**Hand-over after the visit: abrasive blast cabinet**

The customer sells workshop equipment to home restorers and small garages. They want a floor-standing abrasive blast cabinet for stripping paint and rust, sent as a kit and put together by one buyer with hand tools. Volume is 2,000 a year. It sells at the cheap end, so cost matters a great deal.

**Work**
- Parts up to 600 × 200 × 200 mm and 40 kg, sometimes standing on one small foot. Small parts are changed often.
- Clear work floor of at least 800 × 400 mm.
- Clear view of at least 450 × 170 mm. Grit frosts whatever it hits, so the owner must be able to restore the view cheaply.
- Spent media returns to the gun by itself. It empties without tools into a 300 mm high bucket.

**User**
- Stands; arms go in between 900 and 1,150 mm above the floor.
- Trigger pull at most 35 N, and the air stops on release. No closure needs more than 50 N.
- No static shocks and no dust in the room.

**Place and transport**
- Floor space 1,100 × 700 mm when shut, hoses apart. Roof beams at 2.1 m must be cleared with everything open.
- No packed piece over 1,200 × 700 mm. Total mass at most 70 kg.

**Must fit**
- Blasting gloves 610 mm long with 152 mm cuffs.
- Compressor: 700 l/min of free air at 5.5 bar, cut-out at 7.6 bar, 1/4 NPT connection.
- Dust collector hose with a 57 mm cuff.
- 12 V plug-in supply with a 5.5 × 2.1 mm plug, for a light.

**Maker**
A light sheet-metal shop. It can't pay for press tools for large panels, and it has no room to build or store finished cabinets.

# The design

**What has to be carried, and what has to flow**

The heaviest job is 40 kg, about 400 N. I size for 450 N on any one part of the work floor, because the part may stand on one foot. The other demands are flows: air to the gun, grit back to it, dust out to the collector.

A welded cabinet, even with its legs off, would be about 1,050 × 914 mm, outside the 1,200 × 700 mm packing limit, and the maker has nowhere to store it. So the shell is flat, flanged panels that the buyer screws together and then seals with polyurethane caulk. The longest rigid piece is a leg at 1,064 mm.

For the blast I choose suction over a pressure pot. A pot is a pressure vessel that has to be certified and refilled; suction lets the hopper be plain sheet.

**Chamber and openings**

The chamber is 914 × 610 mm in plan, so 610 mm gloves reach the back wall. The arm ports are 144 mm across, 386 mm apart and centred 1,040 mm up. Each has a rolled collar with sponge tape, on which a band clamp holds the glove.

One large side door could take a 600 mm part endways, but the user would hold 40 kg at arm's length. I put a lid on a 40° slope instead, with the window in it. The opening is about 830 mm wide and 309 mm along the slope, or 237 mm seen from above, so a 200 mm part can be lowered straight in. Small parts go through a side door with a 344 × 204 mm opening, without lifting the lid.

The lid closes on foam tape 25 mm wide, squeezed from 12.7 to 8.2 mm. The foam pushes back with 61,700 mm² × 0.003 N/mm² = 185 N. About half of that comes to the front edge, so one over-centre hasp, rated at 500 N, can hold it. Two slotted stays stop the lid at 135°, past its balance, so it stays up by its own weight.

The window is a 3 mm acrylic lens with a 0.25 mm polyester film on the grit side. Both hang on four studs under a steel frame. Four dome nuts release the film when it frosts.

**Getting the grit back**

The hopper is a centred pyramid, so opposite panels are one part. Grit hangs up in the valleys, not on the walls. With its shallower walls at 45° the hopper would be 392 mm deep, but the valleys would lie at only 40°. At 520 mm deep the walls slope 53° and 65° and the valleys 48.5°. That still leaves 376 mm under the drain plug. A 300 mm bucket lifted over the 38 mm floor supports needs 338 mm.

The drain cap stays screwed on. A rubber plug in its 40 mm hole pulls out by a tab.

The work stands on five grate sections of 3 mm S235, each 179 × 600 mm with 22 mm folded edges. With 450 N in the middle of a 560 mm span, the moment is 63,000 N·mm. Net of holes, the section modulus is about 770 mm³, so the folds see about 82 MPa. A flat 3 mm strip with the same holes has about 133 mm³ and would reach 470 MPa, twice yield. Local bending of the deck adds to the 82 MPa; I estimate 130 MPa in all, still to be tested.

The 6 mm square holes stop round lumps that would block the nozzle. A thin flake can still pass on the diagonal, a lump over about 3 mm can lodge beside the jet's nose, and anything can drop through the open notch where the hoses come up, so the notch still needs a cover round them.

**The gun, sized from the compressor**

A 3.2 mm jet has 8.04 mm². At 6.5 bar absolute, choked flow is 0.0404 × 8.04e-6 × 6.5e5 / √293 = 0.0123 kg/s, about 620 l/min of free air. A 4 mm jet would want 1.56 times as much, 960 l/min, which this compressor can't give. The nozzle bore is 6.35 mm, twice the jet. The tightest air passages before the jet are 5 mm bores, 19.6 mm², so the jet does the throttling.

The valve closes with the air and a spring. At 7.6 bar the air holds it with about 34 N and the spring adds 15 N. The stem pushes 26 mm from the trigger's pin, so a finger less than 36 mm from the pin would need over 35 N. A small channel welded to the trigger therefore stops the finger 37 mm from the pin. Its lip leaves about 10 mm under the barrel, too little for a finger above it. A gloved finger right below the stop, about 20 mm wide, pulls 47 mm from the pin, with 49 × 26/47 = 27 N. On release both forces shut the valve.

The gun body and siphon head are die-cast A380, because a grip with crossing passages would take long to machine from solid. Seats, guides and threads are cut afterwards. The jet is case-hardened steel and the nozzle hardened tool steel. Stem and cap are turned brass.

**Dust, light and static**

A 57.3 mm bore stub in the left wall takes the collector's cuff. A hood inside it drops heavy grains, and another covers the make-up air hole in the rear wall. Both holes stay open, so the chamber can't build up pressure. Dust stays in only while the collector draws more than the gun blows, 620 × 8.6/6.5 = 820 l/min at 7.6 bar; the customer must still give its flow. A sealed 12 V, 10 W lamp sits high at the rear of the left wall, with its switch box outside.

The sill flanges are masked from paint and the grate is only oiled, so work, grate and shell are bonded to an earth stud on the hopper, which the owner must connect to the shop's earth. An antistatic siphon hose bonds the gun.

**Making it without press tools**

All panels are 1.2 mm DC01, except the hopper sides, which are 1.2 mm HC380LA. They are laser-cut, rounded along their edges, folded with one inside radius and powder-coated. Corners are left open, since caulk closes them. Legs and floor supports are 36 × 36 × 2 mm folded S235 angle, and the wall straps are folded from 3 mm S235. The grate is punched with a cluster tool. Film and gaskets are cut with steel-rule dies.

Hinges, hasp, T-handle, gloves, hoses, clamps, lamp, foam, plugs and fasteners are bought. The factory does the welding and builds the gun, so the buyer needs only hand tools, and a drill for the wall anchors.

**The buyer's order of work**

1. Fit the pickup to the front hopper wall, screw the hopper together, add the drain cap, caulk it, and fit the air inlet and plugs.
2. Add the side and rear walls, then four grate sections. Connect gun and hoses, and lay in the last section.
3. Clamp the gloves to the front wall and fit it.
4. Bolt on the legs, then the floor supports.
5. Fit lamp, switch box and side door.
6. Fit the top and its two wall straps, and caulk the walls. Add lid, stays and hasp, and the window last, because nuts are reached through its opening.
7. Stand the cabinet in its place and anchor the straps to the wall.

**Check against the brief**

- Work size: met; 600 × 200 × 200 mm passes the lid opening of 830 × 237 mm.
- 40 kg: to be tested. With hopper sides of DC01 I estimate first yield at about 557 N, at a sharp corner of a side's top flange. That is 1.24 times the 450 N I size for, under the usual 1.5. The sides need 675/557 = 1.21 times the yield strength I reckoned with. DC01's range ends at 280 MPa, so a steel with at least 1.21 × 280 = 339 MPa is sure to do. The sides are therefore HC380LA, nominally 380 MPa, at some extra cost; the panels round them still need a check to the same 675 N.
- Work floor: met; 903 × 492 mm, against 800 × 400 mm, behind the hose notch in the right front corner, once the gun and the slack of its hose are moved aside.
- View: met, 530 × 195 mm against 450 × 170 mm, with a renewable film.
- Media return: slopes as above; flow to be tested. Bucket: met, 376 mm for the 338 mm it needs, without tools, though a little grit stays on the cap's flat floor round the hole.
- Arm height: met; the ports span 968 to 1,112 mm, inside 900 to 1,150 mm.
- Trigger: to be tested. Right below the finger stop the pull is 27 N, which leaves 35 − 27 = 8 N for seal friction, still to be measured. The 80 − 37 = 43 mm below the stop have room for two fingers. A finger on the front of the stop itself, about 32 mm from the pin, would still need 49 × 26/32 = 40 N, so the manual must show the fingers below it. That alone doesn't cure it: the spring must also be at least 49 − 35 × 32/26 = 6 N weaker, more with seal friction. Air stop on release: to be tested.
- Closures: the lid weighs just under 5 kg, so lifting its front edge takes about 25 N of the 50 N allowed: met. The hasp, estimated under 30 N, the side door's handle and the drain plug are to be tested.
- Dust and static: to be tested. The lid bends between its hasp and corners, which I estimate leaves 25% squeeze there against 35% elsewhere. If it leaks there, it needs a second hasp.
- Floor space: met, about 996 × 629 mm over handle, stub and hasp, and 629 + 30 = 659 mm deep with the wall straps, within 1,100 × 700 mm.
- Beams: met; the open lid reaches 1.84 m, under 2.1 m.
- Packing: met, 1,064 mm longest and under 600 mm wide, against 1,200 × 700 mm. Mass: met, about 55 kg of 70 kg.
- Gloves, 1/4 NPT, 57 mm cuff and 12 V plug: met; the 152 mm glove cuff stretches over the collar's sponge tape, about 154 mm across when clamped, the stub's bore is 57.3 mm, the inlet is 1/4 NPT and the socket 5.5 × 2.1 mm.
- Compressor: met, 620 of 700 l/min at 5.5 bar. At 7.6 bar the valve chamber's wall, 3 mm thick at its thread, sees 0.76 × 14/(2 × 3) = 1.8 MPa; A380 yields at about 160 MPa.
- One-person assembly: to be tested. Drilling for the anchors goes beyond hand tools, and the customer hasn't agreed to it yet. Cost: not costed; that must be done before release.

Some weak spots remain. Empty and free-standing, the cabinet tips at a level pull of about 540 × 0.3/1.04 = 155 N at the ports, so it mustn't be used until its two straps are anchored to the wall. The straps are stiff and hold the wall 30 mm off the leg bolts, so that it doesn't block the make-up air hole. For the hardest pull I take 1,000 N, about the whole weight of a heavy user. Against tipping alone the straps, 1.42 m up at the roof, would hold (1,000 × 1.04 − 540 × 0.3)/1.42 = 620 N, but the feet would have to grip the floor with the other 380 N, 0.7 of the cabinet's weight. They may slide, so I let the straps take the whole 1,000 N. If the pull is all at one port, the nearer strap takes 84% of that, 840 N, and its bend sees about 840 × 16.5/60 = 231 MPa. That is close to the 235 MPa at which S235 yields, so such a pull may leave the strap slightly bent. It must become 4 mm thick, for 840 × 16/107 = 126 MPa. Prying can bring its anchor to 840 × (1 + 16.5/14) = 1,830 N. The right anchor depends on the wall, so the kit has none; the manual asks for two that hold 1,900 N each, and their holes need a drill. The seam screws stand about 7 mm inside, so they have flat ends, though these start less easily than points. Laser-cut edges would stay square under the powder, so they are rounded on both faces while the blanks are still flat, up to two more passes for each part. The steel nozzle will wear and is held by one set screw so that it can be changed.

Besides the tests, changes and costing still open above, two checks hold up the release: the panels round the hopper sides at 675 N, and the trigger's pull with seal friction included.

design.py (build123d, millimetres) builds the pieces and their assembly, and ends with product, the parts list, where each made piece names the folder of its shop programs. Its other words: bodies: what moves as one, the first standing still; joins: how the copies of a body hold; joints: a tree, each at 0 in the pose drawn; after: joints that move first; holds_by: the pair that keeps a setting, or hand, or load; loose: taken away before the rest moves; stops: copies that meet at the end of a range; loops: pins that close a linkage; followers: pushed along until they touch; springs: their two ends; cables: drawn only; order: each copy with the way it comes from, and how far; show: about six seconds of the product at work; slack: loose by nature, but captive; along: threaded on before the wire is fixed; in_place: wound, tied or threaded where it sits; carries: the load of its use; yearly: how many are made in a year; spec: the ratings, loads, sizes and flows of such a product. Part 1 of 3:

FILE: design.py
"""Knockdown suction blast cabinet, 36 x 24 in, with a top lid, a side door and a trigger gun."""
from functools import cache
from math import acos, atan2, cos, degrees, radians, sin, tan

from build123d import *


# Sheet; every inside bend radius is one thickness
T, T_HEAVY = 1.2, 2
FLANGE, BEAD = 25, 3.5  # seam flanges, turned inward, and the height of the caulk along them
M4_HOLE, M6_HOLE, STUD_HOLE, SCREW_HOLE, SCREW_PILOT = 4.5, 6.6, 8.5, 6, 3.7

# Chamber
WIDTH, DEPTH, HEIGHT, BASE = 914, 610, 1424, 900
WALL_H = HEIGHT - T - BASE
PORT_D, PORT_X, PORT_Z, COLLAR_L = 144, 193, 1040, 40
SEAM = 13  # seam fasteners from the edge
SEAT_W = 36  # sloping lips that the lid seals on
BAFFLE, BAFFLE_H, DUCT_D, STUB_L, STUB_WALL = 130, 30, 60.3, 45, 1.5  # the stub's bore takes the 2 1/4 in cuff of a collector hose
FOAM_W, FOAM_T, SEAL = 25, 12.7, 8.2  # foam tape, free and squeezed; soft enough for one hasp to seal the lid's corners

CUFF_FOAM, GLOVE_T, CUFF_START = 4, 1.5, 12  # gloves, on firm 6 mm sponge as their clamps squeeze it
CUFF_D = PORT_D + 2 * (T + CUFF_FOAM + GLOVE_T)

# Stand
ANGLE, LEG_L, LEG_HOLES = 36, 1064, (946, 1041)

# Hopper, centred so that its opposite panels are one part
MOUTH_X, MOUTH_Y, MOUTH_Z = WIDTH / 2 - FLANGE - 2, DEPTH / 2 - FLANGE - 2, BASE + T
OUTLET, HOPPER_H = 76, 520  # a bucket fits under the outlet
SIDE_SLOPE, END_SLOPE = (atan2(HOPPER_H, half - OUTLET / 2) for half in (MOUTH_X, MOUTH_Y))
SIDE_SLANT, END_SLANT = HOPPER_H / sin(SIDE_SLOPE), HOPPER_H / sin(END_SLOPE)
CAP_H, CAP_GAP, DRAIN_D = 24, 0.6, 40  # the cap stays on; the grit is let out through a plugged hole in its floor
INLET_HOLE, INLET_AT = 20.6, (208, -50)
PICKUP_D, PICKUP_L, PICKUP_OFF, VENT_D, VENT_L, TUBE_WALL, BRACKET_L = 13, 400, 26, 10, 360, 1, 100
GRATE_W, GRATE_L, GRATE_H, GRATE_T = 179, 600, 22, 3  # five sections that stand on their folded edges; each bears the whole work load
DECK_W = GRATE_W - 4 * GRATE_T
MESH, MESH_PITCH = 6, 10
GRATE_FIELDS, CORNER_FIELDS = [((0, 0), (58, 15))], [((-50, 0), (48, 15)), ((240, -50), (10, 5))]  # middle and count of each field of holes
HOSE_NOTCH, HOSE_NOTCH_Y = (108, 76), 35  # open at the front, over the hopper's right corner, so that the section lifts off the hoses

# Hinges
LEAF, LEAF_T, PIN_D, KNUCKLE, LEAF_HOLE = 25, 1.2, 3.2, 5.6, 14
LID_HINGE_Y, LID_BOLT_PITCH, DOOR_BOLT_PITCH = 10, 96, 60
BOLT_HEAD = 3.3

# Wall straps, on the roof's rear edge; they also hold the wall off the leg bolts, so that it leaves the make-up air hole open
STRAP_X, STRAP_W, STRAP_T, STRAP_H, STRAP_END, STRAP_GAP = 285, 40, 3, 32, 12, 30
STRAP_REACH, ANCHOR_Z, ANCHOR_HOLE = SEAM + T_HEAVY + BOLT_HEAD + STRAP_GAP, 18, 9

# Lid and window
SLOPE = radians(40)
LID_W, LID_EDGE_Z, LID_GAP, LID_LIP, LID_RIM = WIDTH + 6, 1184, 3, 23, 33
LID_EDGE_Y, LID_TOP_Z = -DEPTH / 2 - LID_GAP - T, HEIGHT + LEAF_T + T
LID_L = (LID_TOP_Z - LID_EDGE_Z) / sin(SLOPE)
LID_STRIP = LID_HINGE_Y - KNUCKLE / 2 - 0.5 - LID_EDGE_Y - LID_L * cos(SLOPE)
FRAME_W, FRAME_L, VIEW_W, VIEW_L, FRAME_BOLT = 610, 254, 530, 195, 10
LENS_W, LENS_L, LENS_R, LENS_T, FILM_T = 602, 246, 5, 3, 0.25
FRAME_H, NOTCH_W, WINDOW_STUD_L = 13.2, 7, 20  # the frame's rim lands on the lid and sets the foam's squeeze; the studs stand above the loose stack
LENS_NOTCH = FRAME_BOLT + NOTCH_W / 2 + 1
WINDOW_SEAL = FRAME_H - T - LENS_T - FILM_T

# Lid stays, one each side: their slots end where the lid leans 11 degrees past its balance, well short of the hinge's bolts
LID_OPEN, STAY_X, STAY_ENDS, STAY_W, STAY_T = 135, 422, (82, 42), 22, 3  # ends: the pivots on lid and wall, up the slope from the lid's middle
STAY_LUG, STAY_LUG_L, STAY_HOLE, BUSH_D, BUSH_L, STAY_PLAY = 30, 40, 21, 10, 4, 0.4

# Hasp, measured up from its lever's pivot and out from the front panel
HASP_Z, HASP_T, HASP_PIVOT, HASP_LINK, HASP_CATCH = 1140, 1.2, 7, (-11, 6), 27
HASP_WINGS, HASP_LEVER_L, HASP_LEVER_W, HASP_SLOT = 48, 41, 12, (17, 8)
HASP_SETTING = 3  # slots behind the base set how far it draws the lid
HASP_BARB = 3.5  # the hook's end reaches down behind the lid's lip

# Side door
DOOR_W, DOOR_H, DOOR_Y, DOOR_Z, DOOR_LAP = 400, 260, -22, 1073, 28
DOOR_T = SEAL + T
DOOR_PIN = (DOOR_T + T_HEAVY + BOLT_HEAD) / 2  # height of the hinge's pin, at which the door folds back flat onto the leg's bolts
HANDLE_Y, HANDLE_D, HANDLE_SCREW, HANDLE_PLATE = -175, 21, 16, 2.5
SPINDLE_D, SPINDLE_FLATS, CAM_T, CAM_R, CAM_L, CAM_TIP, CAM_RAMP = 8, 6.4, 3, 10, 32, (14, 13), (25, 14)

# Lamp, fed at its socket by a 12 V plug-in supply that has its own overload protection
LAMP_SCREW, LAMP_NECK, BOX_W, BOX_L = 28, 12, 90, 70
SPACER_L, SPACER_AF, SPACER_STUD, SPACER_TAP = 25, 7, 10, 8
LAMP_W, LAMP_L, LAMP_H, LAMP_R, LAMP_EDGE = 120, 70, 24, 10, 4
GASKET_W, GASKET_L, GASKET_T, GASKET_SEAL = 90, 40, 3, 2  # sponge behind the lamp, free and squeezed
BOX_H = SPACER_L + T
SWITCH_CUT, SOCKET_D, CONTROL_Y = (19.4, 13.1), 8, 16

# Gun: barrel along x, grip toward -y; places on the valve's axis count rearward from the riser that joins it to the barrel
GUN_R, BARREL_D, SPIGOT_D, SHOULDER, BARREL_L = 11, 13, 15, 45, 65
GRIP_D, GRIP_L, GRIP_AT, VALVE_DROP = 17, 100, 20, 14  # grip and valve lie square to the barrel, along the die's slides
BOSS_D, BOSS_TOP, NOSE, RISER_D, RISER_TOP, RIB_T, LUG_T, LUG_R = 20, 47, -19, 12, 13, 4, 5, 5
GUIDE_D, THROAT_D, CHAMBER_D, SEAT = 6, 7.2, 12.5, 13
STEM_D, STEM_TIP, STEM_RING, SEAT_RING, POPPET_D, POPPET_TOP = 5.95, -24, -15, 12.3, 10.5, 15.5
STEM_NECK, STEM_GROOVE, STEM_SPIGOT, STEM_TAIL = 3.5, 3.4, 5.6, 4
SEAT_GROOVE, SEAT_GROOVE_W, STEM_COLLAR = 3.8, 2.6, 6.8  # an AS568-105 O-ring is stretched into the groove, and the collar stands past the middle of its cord
SPRING_D, SPRING_WIRE, SPRING_FITTED, SPRING_FREE = 8, 0.9, 22.5, 31
PLUG_D, PLUG_PITCH, PLUG_L, PLUG_AF, PLUG_H, PLUG_POCKET, WASHER_T = 14, 1.5, 19, 19, 5, 8.5, 1.5
JET_D, JET_PITCH, JET_THREAD, JET_AF, JET_HEX, JET_NOSE_D, JET_L, JET_BORE, JET_WASHER_T = 10, 1, 13, 13, 4, 7, 19, 3.2, 1
JET_CORNERS, WASHER_CRUSH = 14.4, 0.3  # the hexagon's corners are turned to pass into the siphon head
HEAD_L, HEAD_SOCKET, MIX_D, BRANCH_X, BRANCH_L, HEAD_BOSS = 62, 28, 11, 37, 46, 13
NOZZLE_D, NOZZLE_L, NOZZLE_BORE, NOZZLE_SEAT, NOZZLE_MOUTH, NOZZLE_TAPER = 14, 50, 6.35, 16, 10, (1.5, 10)
PIVOT, PIVOT_D, PIVOT_L, TRIGGER_RAKE, TRIGGER_PULL = (21, 12), 3, 20, 10, 8
TRIGGER_W, TRIGGER_H, TRIGGER_TOP, TRIGGER_L = 16, 17, 17.8, 80
STOP_AT, STOP_DEPTH, STOP_H = 37, 12, 10  # finger stop, measured down from the trigger's pin; higher up the pull would be too heavy
TRIGGER_FREE = 5.9  # degrees of free play, so that the trigger never holds the valve off its seat
PORT_THREAD, PORT_PITCH = 13.157, 1.337  # G1/4
AIR_HOSE, SIPHON_HOSE, HOSE_BEND = (9.5, 16), (12.7, 19), 60  # bore and outside; both are long enough to take the gun to every corner
LOOP_X, LOOP_W, LOOP_Y = 215, 130, 0  # the air hose is cut 1.2 m long, and its slack lies in a loop on the grate
DRILL_POINT = tan(radians(31))

UP = (Align.CENTER, Align.CENTER, Align.MIN)
DOWN = (Align.CENTER, Align.CENTER, Align.MAX)
HALF_TURN, FLIP = Rot(0, 0, 180), Rot(180, 0, 0)
QUARTERS = [(1, 1), (-1, 1), (-1, -1), (1, -1)]


def at(origin, z_dir, x_dir=None):
    return Location(Plane(origin, x_dir=x_dir, z_dir=z_dir))


def opposite(spots):
    return spots + [HALF_TURN * spot for spot in spots]


def behind(spots, grip):
    return [spot * Pos(0, 0, -grip) * FLIP for spot in spots]


def seat_z(y):
    """Height of the sloping face that the lid's foam presses on."""
    return LID_EDGE_Z + (y - LID_EDGE_Y) * tan(SLOPE) - (T + SEAL) / cos(SLOPE)


def seat_y(z):
    return (z - seat_z(0)) / tan(SLOPE)


# Where the pieces lie. A panel's outer face is its z = 0, and its z points into the cabinet.
RIGHT = at((WIDTH / 2, 0, BASE), (-1, 0, 0), (0, -1, 0))
REAR = at((0, DEPTH / 2, BASE), (0, -1, 0), (1, 0, 0))
LEFT, FRONT = HALF_TURN * RIGHT, HALF_TURN * REAR
TOP = Pos(0, 0, HEIGHT) * Rot(0, 180, 0)
HOPPER_SIDE = Pos(MOUTH_X, 0, MOUTH_Z) * Rot(0, 0, -90) * Rot(degrees(SIDE_SLOPE), 0, 0)
HOPPER_END = HALF_TURN * Pos(0, MOUTH_Y, MOUTH_Z) * Rot(degrees(END_SLOPE), 0, 0)
CAP = Pos(0, 0, MOUTH_Z - HOPPER_H - CAP_GAP - T)
LID = Pos(0, LID_EDGE_Y, LID_EDGE_Z) * Rot(degrees(SLOPE), 0, 0) * Pos(0, LID_L / 2) * Rot(0, 180, 0)
WINDOW = LID * FLIP
FRAME = LID * Pos(0, 0, -FRAME_H)
DOOR = RIGHT * Pos(-DOOR_Y, DOOR_Z - BASE, -DOOR_T)
LID_HINGE = at((0, LID_HINGE_Y, HEIGHT), (0, 0, 1), (0, -1, 0))
LID_PIN = LID_HINGE * Pos(0, 0, KNUCKLE / 2)
DOOR_HINGE = at((WIDTH / 2, DOOR_Y + DOOR_W / 2 + KNUCKLE / 2, DOOR_Z), (1, 0, 0), (0, -1, 0))
LID_LUGS = [LID * Pos(side * (STAY_X - BUSH_L / 2), STAY_ENDS[0], T) * Rot(0, 0, 90 + 90 * side) for side in (1, -1)]
WALL_LUGS = [LID * Pos(side * (STAY_X + BUSH_L / 2), STAY_ENDS[1], 2 * T + SEAL) * Rot(0, 0, 90 - 90 * side) for side in (1, -1)]
BUSHES = [lug * Pos(0, 0, STAY_HOLE) * Rot(0, -90, 0) for lug in LID_LUGS + WALL_LUGS]
STAY_TOP, STAY_FOOT = ((bush * Pos(0, 0, BUSH_L / 2)).position - LID_PIN.position for bush in BUSHES[::2])
STAY_SHUT, STAY_OPEN = STAY_FOOT - STAY_TOP, STAY_FOOT - STAY_TOP.rotate(Axis.X, -LID_OPEN)
STAYS = [at((bush * Pos(0, 0, (BUSH_L - STAY_T) / 2)).position, bush.z_axis.direction, STAY_SHUT) for bush in BUSHES[:2]]
HASP = at((0, -DEPTH / 2, HASP_Z), (0, -1, 0), (1, 0, 0))
HANDLE = at((WIDTH / 2 + DOOR_T, HANDLE_Y, DOOR_Z), (1, 0, 0), (0, 1, 0))
CAM = RIGHT * Pos(-HANDLE_Y, DOOR_Z - BASE, T)
PORTS = [FRONT * Pos(x, PORT_Z - BASE, T) for x in (PORT_X, -PORT_X)]
DUCTS = [LEFT * Pos(0, 290), REAR * Pos(250, 420)]  # exhaust and make-up air
LAMP = LEFT * Pos(200, 440)
BOX, LAMP_BACK = LAMP * Pos(0, 0, -BOX_H), LAMP * Pos(0, 0, T + GASKET_SEAL)
INLET, SPARE_INLET = opposite([HOPPER_SIDE * Pos(INLET_AT)])
BRACKET = HOPPER_END * Pos(PICKUP_D / 2, -330, T)
PICKUP = HOPPER_END * Pos(0, 8 - END_SLANT, T + PICKUP_OFF) * Rot(-90, 0, 0)
VENT = PICKUP * Pos((PICKUP_D + VENT_D) / 2 + T_HEAVY, 0, 6)
GRATE_Z = MOUTH_Z + T + GRATE_H
*GRATES, CORNER_GRATE = [Pos(k * (GRATE_W + 2), 0, GRATE_Z) * Rot(180, 0, 90) for k in range(-2, 3)]
LEGS = opposite([at((WIDTH / 2 + T_HEAVY, -DEPTH / 2 - T_HEAVY, LEG_L / 2), (0, 1, 0), (-1, 0, 0)),
                 at((WIDTH / 2 + T_HEAVY, DEPTH / 2 + T_HEAVY, LEG_L / 2), (-1, 0, 0), (0, -1, 0))])
LONG_SUPPORTS = opposite([Pos(0, -DEPTH / 2) * Rot(0, 0, 90)])
SHORT_SUPPORTS = opposite([Pos(-WIDTH / 2, 0, T_HEAVY)])
WALL_STRAPS = [Pos(side * STRAP_X, DEPTH / 2 - SEAM, HEIGHT) for side in (1, -1)]

GUN = Pos(-276, 100, GRATE_Z + GUN_R) * Rot(0, 180, 0)
BARREL = Rot(0, 90, 0)
VALVE = Pos(0, -VALVE_DROP) * Rot(0, -90, 0)
GRIP = Pos(-GRIP_AT, -VALVE_DROP) * Rot(90, 0, 0)
RISER = Pos(0, RISER_TOP) * Rot(-90, 0, 0)
MUZZLE, GRIP_FOOT, VALVE_MOUTH = BARREL * Pos(0, 0, BARREL_L), GRIP * Pos(0, 0, GRIP_L), VALVE * Pos(0, 0, BOSS_TOP)
HEAD = GUN * Pos(SHOULDER, 0)
HEAD_REAR, HEAD_FRONT = BARREL * FLIP, BARREL * Pos(0, 0, HEAD_L)
BRANCH = Pos(BRANCH_X, -BRANCH_L) * Rot(90, 0, 0)
SET_SCREWS = [at((x, HEAD_BOSS, 0), (0, 1, 0)) for x in (10, HEAD_L - NOZZLE_SEAT / 2)]
TRIGGER_AXES = Pos(PIVOT) * Rot(0, 0, -TRIGGER_RAKE)
TRIGGER_WEB = (TRIGGER_AXES.inverse() * VALVE * Pos(0, 0, STEM_TIP)).position.X + STEM_D / 2 + T
TRIGGER = GUN * TRIGGER_AXES * Pos(TRIGGER_WEB, 0) * Rot(0, -90, 0)
FINGER_STOP = TRIGGER * Pos(0, -STOP_AT, -STOP_DEPTH / 2) * Rot(-90, 0, 0)
BARB = GUN * GRIP_FOOT * Pos(0, 0, WASHER_T)

# Cored holes: mouth, diameter of the face round it, (diameter, depth) steps. Drilled holes: mouth, diameter, depth, thread
BODY_CORES = [(MUZZLE, SPIGOT_D, [(8.7, 0), (5.7, BARREL_L - 5)]), (GRIP_FOOT, 2 * GUN_R, [(11.4, 0), (8.2, GRIP_L - 7.5)]),
              (VALVE_MOUTH, 2 * GUN_R, [(12, 0), (10.6, 33), (6.6, 35), (6, 48), (5.2, 49), (4.4, 64)]), (RISER, RISER_D, [(4.6, 0), (3.8, 22)])]
BODY_HOLES = [(VALVE_MOUTH, CHAMBER_D, BOSS_TOP - SEAT, (PLUG_D, PLUG_PITCH, PLUG_L)), (VALVE_MOUTH, THROAT_D, BOSS_TOP + 3, None),
              (RISER, 5, RISER_TOP + VALVE_DROP - 1, (6, 1, 9)), (MUZZLE, JET_D - JET_PITCH, JET_THREAD + 4, (JET_D, JET_PITCH, JET_THREAD + 1)), (MUZZLE, 5, BARREL_L, None),
              (GRIP_FOOT, 11.8, 14, (PORT_THREAD, PORT_PITCH, 10)), (GRIP_FOOT, 8, GRIP_L - 3, None),
              (VALVE_MOUTH, GUIDE_D, BOSS_TOP - NOSE + 4, None), (Pos(*PIVOT, LUG_T / 2), PIVOT_D, LUG_T + 2, None)]
HEAD_CORES = [(HEAD_REAR, 2 * GUN_R, [(14.7, 0), (13.5, HEAD_SOCKET - 1), (10.5, HEAD_SOCKET), (9.8, HEAD_L - NOZZLE_SEAT - 1)]),
              (HEAD_FRONT, 2 * GUN_R - 2, [(13.7, 0), (12.8, NOZZLE_SEAT - 1)]), (BRANCH, PICKUP_D - 0.4, [(8.6, 0), (7, BRANCH_L - 7)])]
HEAD_HOLES = [(HEAD_REAR, SPIGOT_D + 0.2, HEAD_SOCKET, None), (HEAD_FRONT, NOZZLE_D + 0.2, NOZZLE_SEAT, None),
              (HEAD_FRONT, MIX_D, HEAD_L - HEAD_SOCKET, None), (BRANCH, 9, BRANCH_L - 2, None),
              *[(spot, 3.3, 10, (4, 0.7, 8)) for spot in SET_SCREWS]]

# Fasteners: each place is the face under the head, with z toward the head
LEG_FRONT, LEG_SIDE = Pos(ANGLE / 2, 0) * FLIP, Pos(0, 0, ANGLE / 2) * Rot(0, -90, 0)
END_BOLTS, SIDE_BOLTS = ([leg * Pos(0, z - LEG_L / 2) * face for leg in LEGS for face in (LEG_FRONT, LEG_SIDE) for z in LEG_HOLES
                          if abs((leg * face).z_axis.direction.dot(way)) > 0.5] for way in (Vector(0, 1), Vector(1, 0)))
FOOT_BOLTS = [leg * Pos(0, (ANGLE - LEG_L) / 2) * face for leg in LEGS for face in (LEG_FRONT, LEG_SIDE)]
LID_BOLTS = [LID_HINGE * Pos(-LEAF_HOLE, k * LID_BOLT_PITCH, LEAF_T) for k in range(-4, 5)]
DOOR_BOLTS = [DOOR_HINGE * Pos(-LEAF_HOLE, k * DOOR_BOLT_PITCH, LEAF_T) for k in range(-2, 3)]
WALL_BOLTS = [strap * Pos(0, 0, STRAP_T) for strap in WALL_STRAPS]
WINDOW_STUDS = [WINDOW * Pos(i * (FRAME_W / 2 - FRAME_BOLT), j * (FRAME_L / 2 - FRAME_BOLT)) for i, j in ((1, 0), (0, 1), (-1, 0), (0, -1))]
STAY_WASHERS = [bush * Pos(0, 0, BUSH_L) for bush in BUSHES]
STAY_BOLTS = [washer * Pos(0, 0, 1.6) for washer in STAY_WASHERS]
HASP_SCREWS = [HASP * Pos(x, -3, HASP_T) for x in (-16, 16)]
HANDLE_SCREWS = [HANDLE * Pos(0, y, HANDLE_PLATE) for y in (-HANDLE_SCREW, HANDLE_SCREW)]
LAMP_SCREWS, SPACERS = ([face * Pos(x, 0) * FLIP for x in (-LAMP_SCREW, LAMP_SCREW)] for face in (BOX, LAMP))
# Seam screws, short and flat-ended because they stand into the chamber, and weld studs
EDGE = Pos(OUTLET / 2, -SIDE_SLANT) * Rot(0, 0, -degrees(atan2(MOUTH_Y - OUTLET / 2, SIDE_SLANT)))
HOPPER_SCREWS = opposite([HOPPER_SIDE * Pos(side * p.X, p.Y) * FLIP for side in (-1, 1) for k in range(5)
                          for p in [(EDGE * Pos(-SEAM, 60 + 144 * k)).position]])
CAP_SCREWS = opposite([panel * Pos(0, CAP_H / 2 - slant, -T) * FLIP for panel, slant in ((HOPPER_SIDE, SIDE_SLANT), (HOPPER_END, END_SLANT))])

WALL_SCREWS = opposite([Pos(WIDTH / 2 - SEAM, 150 * k - 225, BASE) * FLIP for k in range(4)])
SILL_SCREWS = opposite([Pos(190 * k, DEPTH / 2 - SEAM, BASE) * FLIP for k in range(-2, 3)])
REAR_SCREWS = [REAR * Pos(side * (WIDTH / 2 - SEAM), 260 + 120 * k) * FLIP for side in (-1, 1) for k in range(3)]
BRACKET_STUDS = [BRACKET * Pos(ANGLE - 12, y) for y in (-35, 35)]
FRONT_STUDS = [FRONT * Pos(side * (WIDTH / 2 - SEAM), 240, T) for side in (-1, 1)]
TOP_STUDS = ([TOP * Pos(side * (WIDTH / 2 - SEAM), 40 + 115 * k, T) for side in (-1, 1) for k in range(3)]
             + [TOP * Pos(190 * k, DEPTH / 2 - SEAM, T) for k in range(-2, 3)])
EARTH_STUD = HALF_TURN * HOPPER_END * Pos(0, -80) * FLIP  # takes the shop's earth lead, which drains the static of shell, grate and gun

BOLTS = END_BOLTS + SIDE_BOLTS + FOOT_BOLTS + LID_BOLTS + DOOR_BOLTS + WALL_BOLTS
SCREWS = HOPPER_SCREWS + CAP_SCREWS + WALL_SCREWS + SILL_SCREWS + REAR_SCREWS
SEAM_STUDS = BRACKET_STUDS + FRONT_STUDS + TOP_STUDS
STUDS = SEAM_STUDS + [EARTH_STUD]
WASHERS = [stud * Pos(0, 0, T_HEAVY if stud in BRACKET_STUDS else T) for stud in SEAM_STUDS] + [EARTH_STUD * Pos(0, 0, 1)]
STUD_NUTS, STAY_NUTS = [washer * Pos(0, 0, 1.6) for washer in WASHERS], behind(BUSHES, T_HEAVY)
LEG_NUTS = behind(END_BOLTS, T_HEAVY + 2 * T) + behind(SIDE_BOLTS, T_HEAVY + T)
FOOT_NUTS, WINDOW_NUTS = behind(FOOT_BOLTS, 2 * T_HEAVY), [stud * Pos(0, 0, FRAME_H) for stud in WINDOW_STUDS]
LID_NUTS, DOOR_NUTS = behind(LID_BOLTS, LEAF_T + T), behind(DOOR_BOLTS, LEAF_T + T)
WALL_NUTS = behind(WALL_BOLTS, STRAP_T + 2 * T)
NUTS, LOCK_NUTS = LEG_NUTS + FOOT_NUTS + STUD_NUTS + WALL_NUTS, LID_NUTS + DOOR_NUTS + STAY_NUTS
SMALL_SCREWS = HASP_SCREWS + HANDLE_SCREWS
SMALL_NUTS = behind(HASP_SCREWS, HASP_T + T) + behind(HANDLE_SCREWS, HANDLE_PLATE + T)

def tray(corners, flanges, t=T, flare=None):
    """Bent sheet lying on z = 0, with its mould-line corners anticlockwise. flanges gives, for the edge that starts at
    corner k, (bend angle, height, set-back of both ends); flare gives how much a flange widens with its height."""
    bend_lines, setbacks = [], []
    for k, corner in enumerate(corners):
        angle = flanges.get(k, [0])[0]
        setbacks.append((2 * t if angle > 0 else t) * tan(radians(abs(angle)) / 2))
        way = (Vector(corners[(k + 1) % len(corners)]) - Vector(corner)).normalized()
        bend_lines.append(Axis(Vector(corner) + Vector(-way.Y, way.X) * setbacks[k], way))
    flat = [bend_lines[k - 1].intersect(line) for k, line in enumerate(bend_lines)]
    with BuildPart() as sheet:
        with BuildSketch():
            Polygon(*flat, align=None)
        extrude(amount=t)
        for k, (angle, height, trim) in flanges.items():
            way = bend_lines[k].direction
            edge = at(flat[k] + way * trim, (0, 0, 1), way)
            span, leg = (flat[(k + 1) % len(flat)] - flat[k]).length - 2 * trim, height - setbacks[k]
            axis = Axis(edge.position + Vector(0, 0, 2 * t if angle > 0 else -t), way * (-1 if angle > 0 else 1))
            with BuildSketch(Plane(edge * Rot(90, 0, 0))):
                Rectangle(span, t, align=Align.MIN)
            revolve(axis=axis, revolution_arc=abs(angle))
            wider = leg * flare[k] if flare else 0
            with BuildSketch(Plane(edge), mode=Mode.PRIVATE) as wing:
                Polygon((0, 0), (-wider, -leg), (span + wider, -leg), (span, 0), align=None)
            extrude(wing.sketch.rotate(axis, abs(angle)), amount=t)
    return sheet.part


def oblong(width, length, y=None):
    y = -length / 2 if y is None else y
    return [(-width / 2, y), (width / 2, y), (width / 2, y + length), (-width / 2, y + length)]


def pierce(place, spots, diameter, reach=6):
    """Cuts a hole at each spot in the piece being built, which lies at place."""
    with Locations(*[place.inverse() * spot for spot in spots]):
        Cylinder(diameter / 2, 2 * reach, mode=Mode.SUBTRACT)


def turned(*profile):
    """Solid of revolution about z, from (radius, z) points."""
    with BuildPart() as part:
        with BuildSketch(Plane.XZ):
            Polygon(*profile, align=None)
        revolve()
    return part.part


def ring(bore, outside, length):
    return turned((bore / 2, 0), (outside / 2, 0), (outside / 2, length), (bore / 2, length))


# Walls
def side_outline():
    y = DEPTH / 2 - T
    return [(-y, 0), (y, 0), (y, WALL_H), (seat_y(BASE + WALL_H), WALL_H), (-y, seat_z(-y) - BASE)]


def side_blank():
    return tray(side_outline(), {k: (90, FLANGE, 0.5) for k in range(5)})


def side_holes(place):
    pierce(place, END_BOLTS + SIDE_BOLTS, M6_HOLE)
    pierce(place, WALL_SCREWS, SCREW_HOLE)
    pierce(place, REAR_SCREWS, SCREW_PILOT)
    pierce(place, SEAM_STUDS, STUD_HOLE)


@cache
def make_left_panel():
    with BuildPart() as panel:
        add(side_blank())
        side_holes(LEFT)
        pierce(LEFT, DUCTS[:1], DUCT_D + 0.3)
        pierce(LEFT, [LAMP], LAMP_NECK + 0.5)
        pierce(LEFT, LAMP_SCREWS, M4_HOLE, BOX_H + 2)
    return panel.part


@cache
def make_right_panel():
    with BuildPart() as panel:
        add(side_blank().mirror(Plane.YZ))
        side_holes(RIGHT)
        pierce(RIGHT, DOOR_BOLTS, M6_HOLE)
        with BuildSketch(), Locations((-DOOR_Y, DOOR_Z - BASE)):
            RectangleRounded(DOOR_W - 2 * DOOR_LAP, DOOR_H - 2 * DOOR_LAP, 6)  # door opening
        extrude(amount=T, mode=Mode.SUBTRACT)
    return panel.part


@cache
def make_rear_panel():
    with BuildPart() as panel:
        add(tray(oblong(WIDTH - 2 * T_HEAVY, WALL_H, 0), {k: (90, FLANGE, FLANGE - 1) for k in (0, 2)}))
        pierce(REAR, END_BOLTS + WALL_BOLTS, M6_HOLE)
        pierce(REAR, SILL_SCREWS + REAR_SCREWS, SCREW_HOLE)
        pierce(REAR, TOP_STUDS, STUD_HOLE)
        pierce(REAR, DUCTS[1:], DUCT_D)
    return panel.part


@cache
def make_front_panel():
    with BuildPart() as panel:
        add(tray(oblong(WIDTH - 2 * T_HEAVY, seat_z(-DEPTH / 2) - BASE, 0),
                 {0: (90, FLANGE, FLANGE - 1), 2: (90 - degrees(SLOPE), SEAT_W, FLANGE - 1)}))
        pierce(FRONT, END_BOLTS, M6_HOLE)
        pierce(FRONT, SILL_SCREWS, SCREW_HOLE)
        pierce(FRONT, PORTS, PORT_D)
        with BuildSketch(), Locations(*[tuple((FRONT.inverse() * spot).position)[:2] for spot in HASP_SCREWS]):
            SlotCenterToCenter(HASP_SETTING, M4_HOLE, rotation=90)
        extrude(amount=T, mode=Mode.SUBTRACT)
    return panel.part


@cache
def make_top_panel():
    with BuildPart() as panel:
        add(tray(oblong(WIDTH, DEPTH / 2 - seat_y(HEIGHT), seat_y(HEIGHT)), {0: (degrees(SLOPE), SEAT_W + 6, FLANGE + 1)}))
        pierce(TOP, LID_BOLTS + WALL_BOLTS, M6_HOLE)
    return panel.part


def make_collar():
    return ring(PORT_D, PORT_D + 2 * T, COLLAR_L)


def make_baffle():
    """A hood over a duct hole, open at the bottom so that grit falls back."""
    return tray(oblong(BAFFLE, BAFFLE), {k: (90, BAFFLE_H, 0) for k in (1, 2, 3)})


def make_exhaust_stub():
    return ring(DUCT_D - 2 * STUB_WALL, DUCT_D, STUB_L)


# Hopper
def trapezium(mouth, outlet, slant):
    return [(-outlet, -slant), (outlet, -slant), (mouth, 0), (-mouth, 0)]


@cache
def make_hopper_side():
    with BuildPart() as panel:
        add(tray(trapezium(MOUTH_Y, OUTLET / 2, SIDE_SLANT), {2: (-degrees(SIDE_SLOPE), FLANGE - 1, 0)}))
        pierce(HOPPER_SIDE, HOPPER_SCREWS, SCREW_HOLE)
        pierce(HOPPER_SIDE, WALL_SCREWS + CAP_SCREWS, SCREW_PILOT)
        pierce(HOPPER_SIDE, [INLET], INLET_HOLE)
    return panel.part


@cache
def make_hopper_end():
    inset, valley = T / sin(SIDE_SLOPE), degrees(acos(cos(SIDE_SLOPE) * cos(END_SLOPE)))
    with BuildPart() as panel:
        add(tray(trapezium(MOUTH_X - inset, OUTLET / 2 - inset, END_SLANT),
                 {1: (valley, FLANGE, 12), 2: (-degrees(END_SLOPE), FLANGE - 1, 0), 3: (valley, FLANGE, 12)}))
        pierce(HOPPER_END, HOPPER_SCREWS + SILL_SCREWS + CAP_SCREWS, SCREW_PILOT)
    return panel.part


def make_drain_cap():
    width, length = (OUTLET + 2 * T / sin(a) - 2 * (CAP_GAP + T) / tan(a) for a in (SIDE_SLOPE, END_SLOPE))
    flare = [(MOUTH_X - OUTLET / 2) / END_SLANT, (MOUTH_Y - OUTLET / 2) / SIDE_SLANT] * 2
    with BuildPart() as cap:
        add(tray(oblong(width, length), {k: (degrees(a), CAP_H, 0) for k, a in enumerate([END_SLOPE, SIDE_SLOPE] * 2)}, flare=flare))
        pierce(CAP, CAP_SCREWS, SCREW_HOLE)
        pierce(CAP, [CAP], DRAIN_D)
    return cap.part


def grate_blank():
    return tray(oblong(GRATE_L, GRATE_W), {k: (90, GRATE_H, 0) for k in (0, 2)}, GRATE_T)


def punched(deck, fields):
    """A grate section whose flat top has the outline deck."""
    holes = [Pos(middle) * cell * Wire.make_rect(MESH, MESH) for middle, count in fields for cell in GridLocations(MESH_PITCH, MESH_PITCH, *count)]
    with BuildPart() as grate:
        add(grate_blank())
        Box(GRATE_L, DECK_W, GRATE_T, align=UP, mode=Mode.SUBTRACT)
        extrude(Face(deck, holes), GRATE_T, dir=(0, 0, 1))
    return grate.part


def make_grate():
    return punched(Wire.make_rect(GRATE_L, DECK_W), GRATE_FIELDS)


def make_corner_grate():
    with BuildSketch() as deck:
        Rectangle(GRATE_L, DECK_W)
        with Locations(((GRATE_L - HOSE_NOTCH[0]) / 2, HOSE_NOTCH_Y)):
            Rectangle(*HOSE_NOTCH, mode=Mode.SUBTRACT)
    return punched(deck.wire(), CORNER_FIELDS)


def make_pickup_tube():
    return ring(PICKUP_D - 2 * TUBE_WALL, PICKUP_D, PICKUP_L)


def make_vent_tube():
    return ring(VENT_D - 2 * TUBE_WALL, VENT_D, VENT_L)


# Angles: stand, pickup bracket and stay lugs
def angle_bar(length, place, spots, hole, size=ANGLE):
    with BuildPart() as bar:
        add(tray([(x + size / 2, y) for x, y in oblong(size, length)], {3: (90, size, 0)}, T_HEAVY))
        pierce(place, spots, hole)
    return bar.part


def make_leg():
    return angle_bar(LEG_L, LEGS[0], END_BOLTS + SIDE_BOLTS + FOOT_BOLTS, M6_HOLE)


def make_long_support():
    return angle_bar(WIDTH - 2 * T_HEAVY, LONG_SUPPORTS[0], FOOT_BOLTS, M6_HOLE)


def make_short_support():
    return angle_bar(DEPTH - 4 * T_HEAVY, SHORT_SUPPORTS[0], FOOT_BOLTS, M6_HOLE)


def make_pickup_bracket():
    return angle_bar(BRACKET_L, BRACKET, BRACKET_STUDS, STUD_HOLE)


def make_stay_lug():
    return angle_bar(STAY_LUG_L, LID_LUGS[0], BUSHES[:1], M6_HOLE, STAY_LUG)


def make_wall_strap():
    """Its flange stands up, so that the wall's anchor is reached from above the roof."""
    with BuildPart() as strap:
        add(tray(oblong(STRAP_W, STRAP_END + STRAP_REACH, -STRAP_END), {2: (90, STRAP_H, 0)}, STRAP_T))
        pierce(WALL_STRAPS[0], WALL_BOLTS[:1], M6_HOLE)
        with Locations(Pos(0, STRAP_REACH, ANCHOR_Z) * Rot(90, 0, 0)):
            Cylinder(ANCHOR_HOLE / 2, 4 * STRAP_T, mode=Mode.SUBTRACT)
    return strap.part


# Lid and window
def make_lid_stay():
    reach = STAY_OPEN.length - STAY_PLAY / 2
    with BuildPart() as stay:
        with BuildSketch():
            SlotCenterPoint((reach / 2, 0), (reach, 0), STAY_W)
            Circle((BUSH_D + STAY_PLAY) / 2, mode=Mode.SUBTRACT)
            SlotCenterPoint(((STAY_SHUT.length - 4 + reach) / 2, 0), (reach, 0), BUSH_D + STAY_PLAY, mode=Mode.SUBTRACT)
        extrude(amount=STAY_T)
    return stay.part


def rim_end(reach, bend):
    """Where the lid's rim runs on beside a flange of that reach and bend: (along the slope, below it)."""
    tip = Vector(LID_L / 2 + reach * cos(bend), reach * sin(bend))
    return [(LID_L / 2 + 2 * T / tan(bend), 2 * T), (tip.X, tip.Y), (tip.X - (LID_RIM - tip.Y) * tan(bend), LID_RIM)]


def make_lid():
    lip = radians(90) - SLOPE
    with BuildPart() as lid:
        add(tray(oblong(LID_W, LID_L), {0: (degrees(lip), LID_LIP, 0), 1: (90, LID_LIP, 0), 2: (degrees(SLOPE), LID_STRIP, 0), 3: (90, LID_LIP, 0)}))
        with BuildSketch(Plane.YZ.offset(-LID_W / 2), Plane.YZ.offset(LID_W / 2 - T)):
            Polygon(*rim_end(LID_STRIP, SLOPE), *[(-y, z) for y, z in rim_end(LID_LIP, lip)[::-1]], align=None)
        extrude(amount=T)
        with BuildSketch():
            Rectangle(VIEW_W, VIEW_L)
        extrude(amount=T, mode=Mode.SUBTRACT)
        with Locations(LID.inverse() * HASP * Pos(0, HASP_CATCH + HASP_SLOT[1] / 2, LID_GAP + T / 2)):
            Box(*HASP_SLOT, 2 * T, mode=Mode.SUBTRACT)
    return lid.part


def make_window_frame():
    with BuildPart() as frame:
        add(tray(oblong(FRAME_W, FRAME_L), {k: (90, FRAME_H, 0) for k in range(4)}))
        with BuildSketch():
            Rectangle(VIEW_W, VIEW_L)
        extrude(amount=T, mode=Mode.SUBTRACT)
        pierce(FRAME, WINDOW_NUTS, NOTCH_W)
    return frame.part


def pane(thickness):
    """Four notches hang it on the studs and let it grow with heat."""
    with BuildPart() as sheet:
        with BuildSketch():
            RectangleRounded(LENS_W, LENS_L, LENS_R)
            with Locations(*[Rot(0, 0, 90 * k) * Pos(size / 2, 0) for k, size in enumerate([FRAME_W, FRAME_L] * 2)]):
                SlotOverall(2 * LENS_NOTCH, NOTCH_W, mode=Mode.SUBTRACT)
        extrude(amount=thickness)
    return sheet.part


def make_lens():
    return pane(LENS_T)


def make_underlay():
    return pane(FILM_T)


def foam(width, length):
    """Four lengths of tape butted into a frame, at its free thickness."""
    with BuildPart() as seal:
        with BuildSketch():
            Rectangle(width, length)
            Rectangle(width - 2 * FOAM_W, length - 2 * FOAM_W, mode=Mode.SUBTRACT)
        extrude(amount=FOAM_T)
    return seal.part


def make_window_foam():
    with BuildPart() as seal:
        add(foam(VIEW_W + 2 * FOAM_W, VIEW_L + 2 * FOAM_W))
        pierce(WINDOW, WINDOW_STUDS, STUD_HOLE, FRAME_H)
    return seal.part


# Side door
def make_side_door():
    with BuildPart() as door:
        add(tray(oblong(DOOR_W, DOOR_H), {k: (90, DOOR_T - 1, 0) for k in range(4)}))
        pierce(DOOR, [HANDLE], 14.5)
        pierce(DOOR, HANDLE_SCREWS, M4_HOLE)
    return door.part


def make_door_cam():
    with BuildPart() as cam:
        add(tray([(x + CAM_L - CAM_TIP[0] / 2, y) for x, y in oblong(*CAM_TIP, -CAM_R)], {2: (*CAM_RAMP, 0)}, CAM_T))  # tip, with a lead-in ramp
        with BuildSketch():
            Polygon((0, -CAM_R), (CAM_L - CAM_TIP[0], -CAM_R), (CAM_L - CAM_TIP[0], 0), (0, CAM_R), align=None)
            Circle(CAM_R)
        extrude(amount=CAM_T)
        with BuildSketch():
            Circle(SPINDLE_D / 2 + 0.1)
            Rectangle(2 * SPINDLE_D, SPINDLE_FLATS + 0.2, mode=Mode.INTERSECT)
        extrude(amount=CAM_T, mode=Mode.SUBTRACT)
    return cam.part


def make_switch_box():
    with BuildPart() as box:
        add(tray(oblong(BOX_W, BOX_L), {k: (90, BOX_H, 0) for k in range(4)}))
        pierce(BOX, LAMP_SCREWS, M4_HOLE)
        with BuildSketch():
            with Locations((0, CONTROL_Y)):
                Rectangle(*SWITCH_CUT)
            with Locations((0, -CONTROL_Y)):
                Circle(SOCKET_D / 2 + 0.2)
        extrude(amount=T, mode=Mode.SUBTRACT)
    return box.part


def make_lamp_gasket():
    with BuildPart() as gasket:
        with BuildSketch():
            RectangleRounded(GASKET_W, GASKET_L, LAMP_R)
            Circle(LAMP_NECK / 2, mode=Mode.SUBTRACT)
            with Locations((-LAMP_SCREW, 0), (LAMP_SCREW, 0)):
                Circle(M4_HOLE / 2, mode=Mode.SUBTRACT)
        extrude(amount=GASKET_T)
    return gasket.part


def make_lamp_film():
    """Peel-off film that takes the rebounding grit, as the underlay does for the lens."""
    with BuildPart() as film:
        with BuildSketch():
            RectangleRounded(LAMP_W - 2 * LAMP_EDGE, LAMP_L - 2 * LAMP_EDGE, LAMP_R - LAMP_EDGE)
        extrude(amount=FILM_T)
    return film.part


# Gun
def core(steps):
    return turned((0, 0), *[(d / 2, -depth) for d, depth in steps], (0, -steps[-1][1]))


def machined(casting, holes):
    with BuildPart() as part:
        add(casting)
        for mouth, d, depth, thread in holes:
            add(mouth * turned((0, 1), (0, -depth - DRILL_POINT * d / 2), (d / 2, -depth), (d / 2, 1)), mode=Mode.SUBTRACT)
            if thread:
                with Locations(mouth):
                    Cylinder(thread[0] / 2, thread[2], align=DOWN, mode=Mode.SUBTRACT)
    return part.part

def gun_body_casting():
    toe = (TRIGGER_AXES * Rot(0, 0, -TRIGGER_PULL) * Pos(TRIGGER_WEB - T, 8 - TRIGGER_L)).position  # stops the trigger
    heel = GRIP_FOOT.position + Vector(0, 8)
    with BuildPart() as body:
        add(BARREL * turned((0, 0), (BARREL_D / 2, 0), (BARREL_D / 2, SHOULDER - 7), (GUN_R, SHOULDER - 4), (GUN_R, SHOULDER - 0.3),
                            (SPIGOT_D / 2, SHOULDER), (SPIGOT_D / 2, BARREL_L), (0, BARREL_L)))
        add(VALVE * turned((0, NOSE - 1), (5.5, NOSE), (7, 8), (BOSS_D / 2, SEAT + 1), (BOSS_D / 2, BOSS_TOP - 10), (GUN_R, BOSS_TOP - 8), (GUN_R, BOSS_TOP), (0, BOSS_TOP)))
        add(RISER * turned((0, 0), (RISER_D / 2, 0), (RISER_D / 2, -RISER_TOP - VALVE_DROP), (0, -RISER_TOP - VALVE_DROP)))
        add(GRIP * turned((0, 0), (GRIP_D / 2, 0), (GRIP_D / 2, GRIP_L - 17), (GUN_R, GRIP_L - 14), (GUN_R, GRIP_L), (0, GRIP_L)))
        with BuildSketch():  # raked rib that fills the palm
            Polygon(GRIP.position, heel + Vector(-22, 4), heel + Vector(10, 0), toe, (12, -VALVE_DROP), (12, 0), (0, 0), align=None)
        extrude(amount=RIB_T / 2, both=True, taper=3)
        with BuildSketch(), Locations((PIVOT[0] - 4, PIVOT[1] / 2 + 1)):  # lug for the trigger's pin
            RectangleRounded(8 + 2 * LUG_R, PIVOT[1] + 2 * LUG_R - 2, LUG_R - 1)
        extrude(amount=LUG_T / 2, both=True, taper=3)
        for mouth, _, steps in BODY_CORES:
            add(mouth * core(steps), mode=Mode.SUBTRACT)
    return body.part


def make_gun_body():
    return machined(gun_body_casting(), BODY_HOLES)


def siphon_head_casting():
    barb = PICKUP_D / 2
    with BuildPart() as head:
        add(BARREL * turned((0, 0), (GUN_R, 0), (GUN_R, HEAD_SOCKET - 2), (GUN_R - 2, HEAD_SOCKET + 3), (GUN_R - 2, HEAD_L - NOZZLE_SEAT - 3),
                            (GUN_R - 1, HEAD_L - NOZZLE_SEAT), (GUN_R - 1, HEAD_L), (0, HEAD_L)))
        add(BRANCH * turned((0, -BRANCH_L), (barb, -BRANCH_L), (barb, -7), (barb + 0.6, -5), (barb - 0.2, 0), (0, 0)))
        for spot in SET_SCREWS:
            add(spot * turned((0, -6), (4.8, -6), (3.5, -0.3), (0, 0)))
        rear, front = (spot.position.X for spot in SET_SCREWS)
        with BuildSketch(), Locations((rear + 2, 0)):  # rib between the bosses, where the gate is trimmed
            Rectangle(front - rear - 4, HEAD_BOSS, align=Align.MIN)
        extrude(amount=1.5, both=True, taper=3)
        for mouth, _, steps in HEAD_CORES:
            add(mouth * core(steps), mode=Mode.SUBTRACT)
    return head.part


def make_siphon_head():
    return machined(siphon_head_casting(), HEAD_HOLES)


def make_valve_stem():
    r, neck, collar, spigot = STEM_D / 2, STEM_NECK / 2, STEM_COLLAR / 2, STEM_SPIGOT / 2
    front, back = SEAT_RING - SEAT_GROOVE_W / 2, SEAT_RING + SEAT_GROOVE_W / 2
    with BuildPart() as stem:
        add(turned((0, STEM_TIP), (r, STEM_TIP), (r, STEM_RING - 1), (STEM_GROOVE / 2, STEM_RING - 1), (STEM_GROOVE / 2, STEM_RING + 1),
                   (r, STEM_RING + 1), (r, STEM_RING + 4), (neck, STEM_RING + 4), (neck, front - 1), (collar, front - 1), (collar, front),
                   (SEAT_GROOVE / 2, front), (SEAT_GROOVE / 2, back), (POPPET_D / 2, back), (POPPET_D / 2, POPPET_TOP),
                   (spigot, POPPET_TOP), (spigot, POPPET_TOP + STEM_TAIL), (0, POPPET_TOP + STEM_TAIL)))
        with Locations((0, 0, STEM_TIP)):
            Sphere(r, arc_size1=-90, arc_size2=0, align=DOWN)
    return stem.part


def hex_bar(across_flats, height):
    with BuildPart() as bar:
        with BuildSketch():
            RegularPolygon(across_flats / 2, 6, major_radius=False)
        extrude(amount=height)
    return bar.part


def threaded_end(d, pitch, length, washer):
    """A male thread below z = 0, with a chamfer, a relief two pitches wide, and a pilot that centres the sealing washer."""
    root, pilot = d / 2 - 0.75 * pitch, washer - WASHER_CRUSH
    return turned((0, -length), (root, -length), (d / 2, 0.75 * pitch - length), (d / 2, -pilot - 2 * pitch), (root, -pilot - 2 * pitch),
                  (root, -pilot), (d / 2, -pilot), (d / 2, 0), (0, 0))


def make_valve_cap():
    floor = POPPET_TOP + SPRING_FITTED - BOSS_TOP - WASHER_T
    with BuildPart() as cap:
        add(hex_bar(PLUG_AF, PLUG_H))
        add(threaded_end(PLUG_D, PLUG_PITCH, PLUG_L, WASHER_T))
        add(turned((0, -PLUG_L), (PLUG_POCKET / 2, -PLUG_L), (PLUG_POCKET / 2, floor), (0, floor)), mode=Mode.SUBTRACT)
    return cap.part


def make_air_jet():
    with BuildPart() as jet:
        add(hex_bar(JET_AF, JET_HEX))
        Cylinder(JET_CORNERS / 2, JET_HEX, align=UP, mode=Mode.INTERSECT)
        add(threaded_end(JET_D, JET_PITCH, JET_THREAD, JET_WASHER_T))
        add(turned((0, JET_HEX), (JET_NOSE_D / 2, JET_HEX), (JET_NOSE_D / 2, JET_L - 4), (JET_NOSE_D / 2 - 1, JET_L), (0, JET_L)))
        Cylinder(JET_BORE / 2, 2 * JET_L, mode=Mode.SUBTRACT)
    return jet.part


def make_nozzle():
    r, bore = NOZZLE_D / 2, NOZZLE_BORE / 2
    return turned((NOZZLE_MOUTH / 2, 0), (r - 0.5, 0), (r, 0.5), (r, NOZZLE_L - NOZZLE_TAPER[1]), (r - NOZZLE_TAPER[0], NOZZLE_L), (bore, NOZZLE_L),
                  (bore, (NOZZLE_MOUTH / 2 - bore) / tan(radians(30))))


def make_trigger():
    with BuildPart() as trigger:
        add(tray(oblong(TRIGGER_W, TRIGGER_L - TRIGGER_TOP, -TRIGGER_L), {k: (90, TRIGGER_H, 0) for k in (1, 3)}))
        ear = TRIGGER_H - TRIGGER_WEB
        for x in (-TRIGGER_W / 2, TRIGGER_W / 2 - T):
            with BuildSketch(Plane.YZ.offset(x)):
                Polygon((-TRIGGER_TOP, 2 * T), (0, TRIGGER_WEB - ear), (0, TRIGGER_H), (-TRIGGER_TOP, TRIGGER_H), align=None)
                with Locations((0, TRIGGER_WEB)):
                    Circle(ear)
                    Circle(PIVOT_D / 2 + 0.15, mode=Mode.SUBTRACT)
            extrude(amount=T)
    return trigger.part


def make_finger_stop():
    """Channel that the fingers pull below; its lip leaves no room for one above."""
    return tray(oblong(TRIGGER_W, STOP_DEPTH), {k: (90, STOP_H, 0) for k in (0, 2)})


def make_valve_spring():
    return ring(SPRING_D - 2 * SPRING_WIRE, SPRING_D, SPRING_FITTED)


# Bought parts
def hinge_leaf(length, knuckles, width, holes=(), pin_z=KNUCKLE / 2):
    """Leaf of a continuous hinge. The fixed one has the holes and the pin, lies toward -x, and is cranked up if the pin lies high."""
    side, roll = -1 if holes else 1, length / knuckles
    root = KNUCKLE / 2 if pin_z > KNUCKLE / 2 else 0
    pin = Pos(0, 0, pin_z) * Rot(90, 0, 0)
    with BuildPart() as leaf:
        with Locations((side * (width + root) / 2, 0, 0)):
            Box(width - root, length, LEAF_T, align=UP)
        if root:
            with Locations((side * (root - LEAF_T / 2), 0, 0)):
                Box(LEAF_T, length, pin_z, align=UP)
        with Locations(pin):
            Cylinder(KNUCKLE / 2, length)
        with Locations(*[(0, (k + 0.5) * roll - length / 2, pin_z) for k in range(1 if holes else 0, knuckles, 2)]):
            Box(KNUCKLE + 0.9, roll + 0.2, KNUCKLE + 0.9, mode=Mode.SUBTRACT)
        with Locations(pin):
            Cylinder(PIN_D / 2 + (0 if holes else 0.04), length, mode=Mode.ADD if holes else Mode.SUBTRACT)
        if holes:
            with Locations((-LEAF_HOLE, 0)), GridLocations(0, holes[1], 1, holes[0]):
                Hole(M6_HOLE / 2)
    return leaf.part


def make_hasp_base():
    half = HASP_WINGS / 2
    with BuildPart() as base:
        with BuildSketch():
            Polygon((-half, 4), (-half, -5), (-8, -14), (8, -14), (half, -5), (half, 4), align=None)
        extrude(amount=HASP_T)
        with BuildSketch(Plane.YZ):
            with Locations((0, HASP_PIVOT)):
                Circle(3.4)
            Rectangle(6.8, HASP_PIVOT, align=UP[1:])
        extrude(amount=HASP_LEVER_W / 2 - HASP_T - 0.1, both=True)
        with Locations(Pos(0, 0, HASP_PIVOT) * Rot(0, 90, 0)):
            Cylinder(1.5, HASP_LEVER_W)
        pierce(HASP, HASP_SCREWS, M4_HOLE)
    return base.part


def make_hasp_lever():
    top = HASP_PIVOT + 5
    with BuildPart() as lever:
        with BuildSketch(Plane.YZ):
            Polygon((0, top), (-HASP_LEVER_L, top), (-HASP_LEVER_L, top - 3), (-14, HASP_T), (-9, HASP_T), (0, HASP_PIVOT - 5), align=None)
            with Locations((0, HASP_PIVOT)):
                Circle(5)
            with Locations((0, HASP_PIVOT), HASP_LINK):
                Circle(1.55, mode=Mode.SUBTRACT)
        extrude(amount=HASP_LEVER_W / 2, both=True)
        with Locations((0, 0, top - HASP_T)):
            Box(HASP_LEVER_W - 2 * HASP_T, 100, top, align=DOWN, mode=Mode.SUBTRACT)
    return lever.part


def make_hasp_hook():
    y, back, half, barb = HASP_CATCH, HASP_PIVOT + 5.5, HASP_LEVER_W / 2 + 0.1, LID_GAP - 0.6
    with BuildPart() as hook:
        with BuildSketch(Plane.YZ):  # arms, astride the lever
            Polygon(HASP_LINK, (HASP_LINK[0] + 2, HASP_LINK[1] - 1), (16, back), (16, back + HASP_T), (HASP_LINK[0], back + HASP_T), align=None)
            with Locations(HASP_LINK):
                Circle(2.8)
        extrude(amount=half + HASP_T, both=True)
        Box(2 * half, 100, 100, mode=Mode.SUBTRACT)
        with BuildSketch(Plane.YZ):  # strap, tongue and barb
            Polygon((5, back), (y - 3, back), (y, back - 3), (y, barb), (y - HASP_BARB, barb), (y - HASP_BARB, barb - HASP_T), (y + HASP_T, barb - HASP_T),
                    (y + HASP_T, back - 2.5), (y - 2.5, back + HASP_T), (5, back + HASP_T), align=None)
            with Locations(HASP_LINK):
                Circle(1.5)
        extrude(amount=half + HASP_T, both=True)
    return hook.part


def make_handle_base():
    with BuildPart() as base:
        with BuildSketch():
            SlotCenterToCenter(2 * HANDLE_SCREW, 10, rotation=90)
        extrude(amount=HANDLE_PLATE)
        add(turned((0, -3), (7, -3), (7, 0), (HANDLE_D / 2, 0), (HANDLE_D / 2, 6), (HANDLE_D / 2 - 2, 8), (0, 8)))
        Hole(SPINDLE_D / 2 + 0.05)
        pierce(HANDLE, HANDLE_SCREWS, M4_HOLE)
    return base.part


def make_handle():
    r = SPINDLE_D / 2
    with BuildPart() as handle:
        with BuildSketch(Plane.XY.offset(20)):
            SlotOverall(46, 9, rotation=90)  # crossbar
        extrude(amount=8)
        fillet(handle.edges().filter_by(Plane.XY), 2.5)
        add(turned((0, -4.5), (6, -4.5), (6, -3.1), (r, -3.1), (r, 8), (7, 8), (5.5, 14), (5.5, 27), (0, 29)))
        with BuildSketch(Plane.XY.offset(-4.5)):
            Circle(r)
            Rectangle(2 * SPINDLE_D, SPINDLE_FLATS, mode=Mode.INTERSECT)
        extrude(amount=-17)
    return handle.part


def screw(d, length, head_d, head_h, point=0.6, socket=0):
    """Domed head with a hexagon socket or, without one, a cross recess."""
    with BuildPart() as part:
        with BuildSketch(Plane.XZ):
            with BuildLine():
                rim = (head_d / 2, head_h * (0.15 if socket else 0.5))
                Polyline((head_d / 4.6, head_h), (0, head_h), (0, -length), (max(d / 2 - point, 0.5), -length), (d / 2, point - length), (d / 2, 0), (head_d / 2, 0), rim)
                RadiusArc(rim, (head_d / 4.6, head_h), -0.6 * head_d)
            make_face()
        revolve()
        with BuildSketch(Plane.XY.offset(head_h)):
            if socket:
                RegularPolygon(socket / 2, 6, major_radius=False)
            else:
                Rectangle(0.8 * d, 0.2 * d)
                Rectangle(0.2 * d, 0.8 * d)
        extrude(amount=-0.6 * head_h, mode=Mode.SUBTRACT)
    return part.part
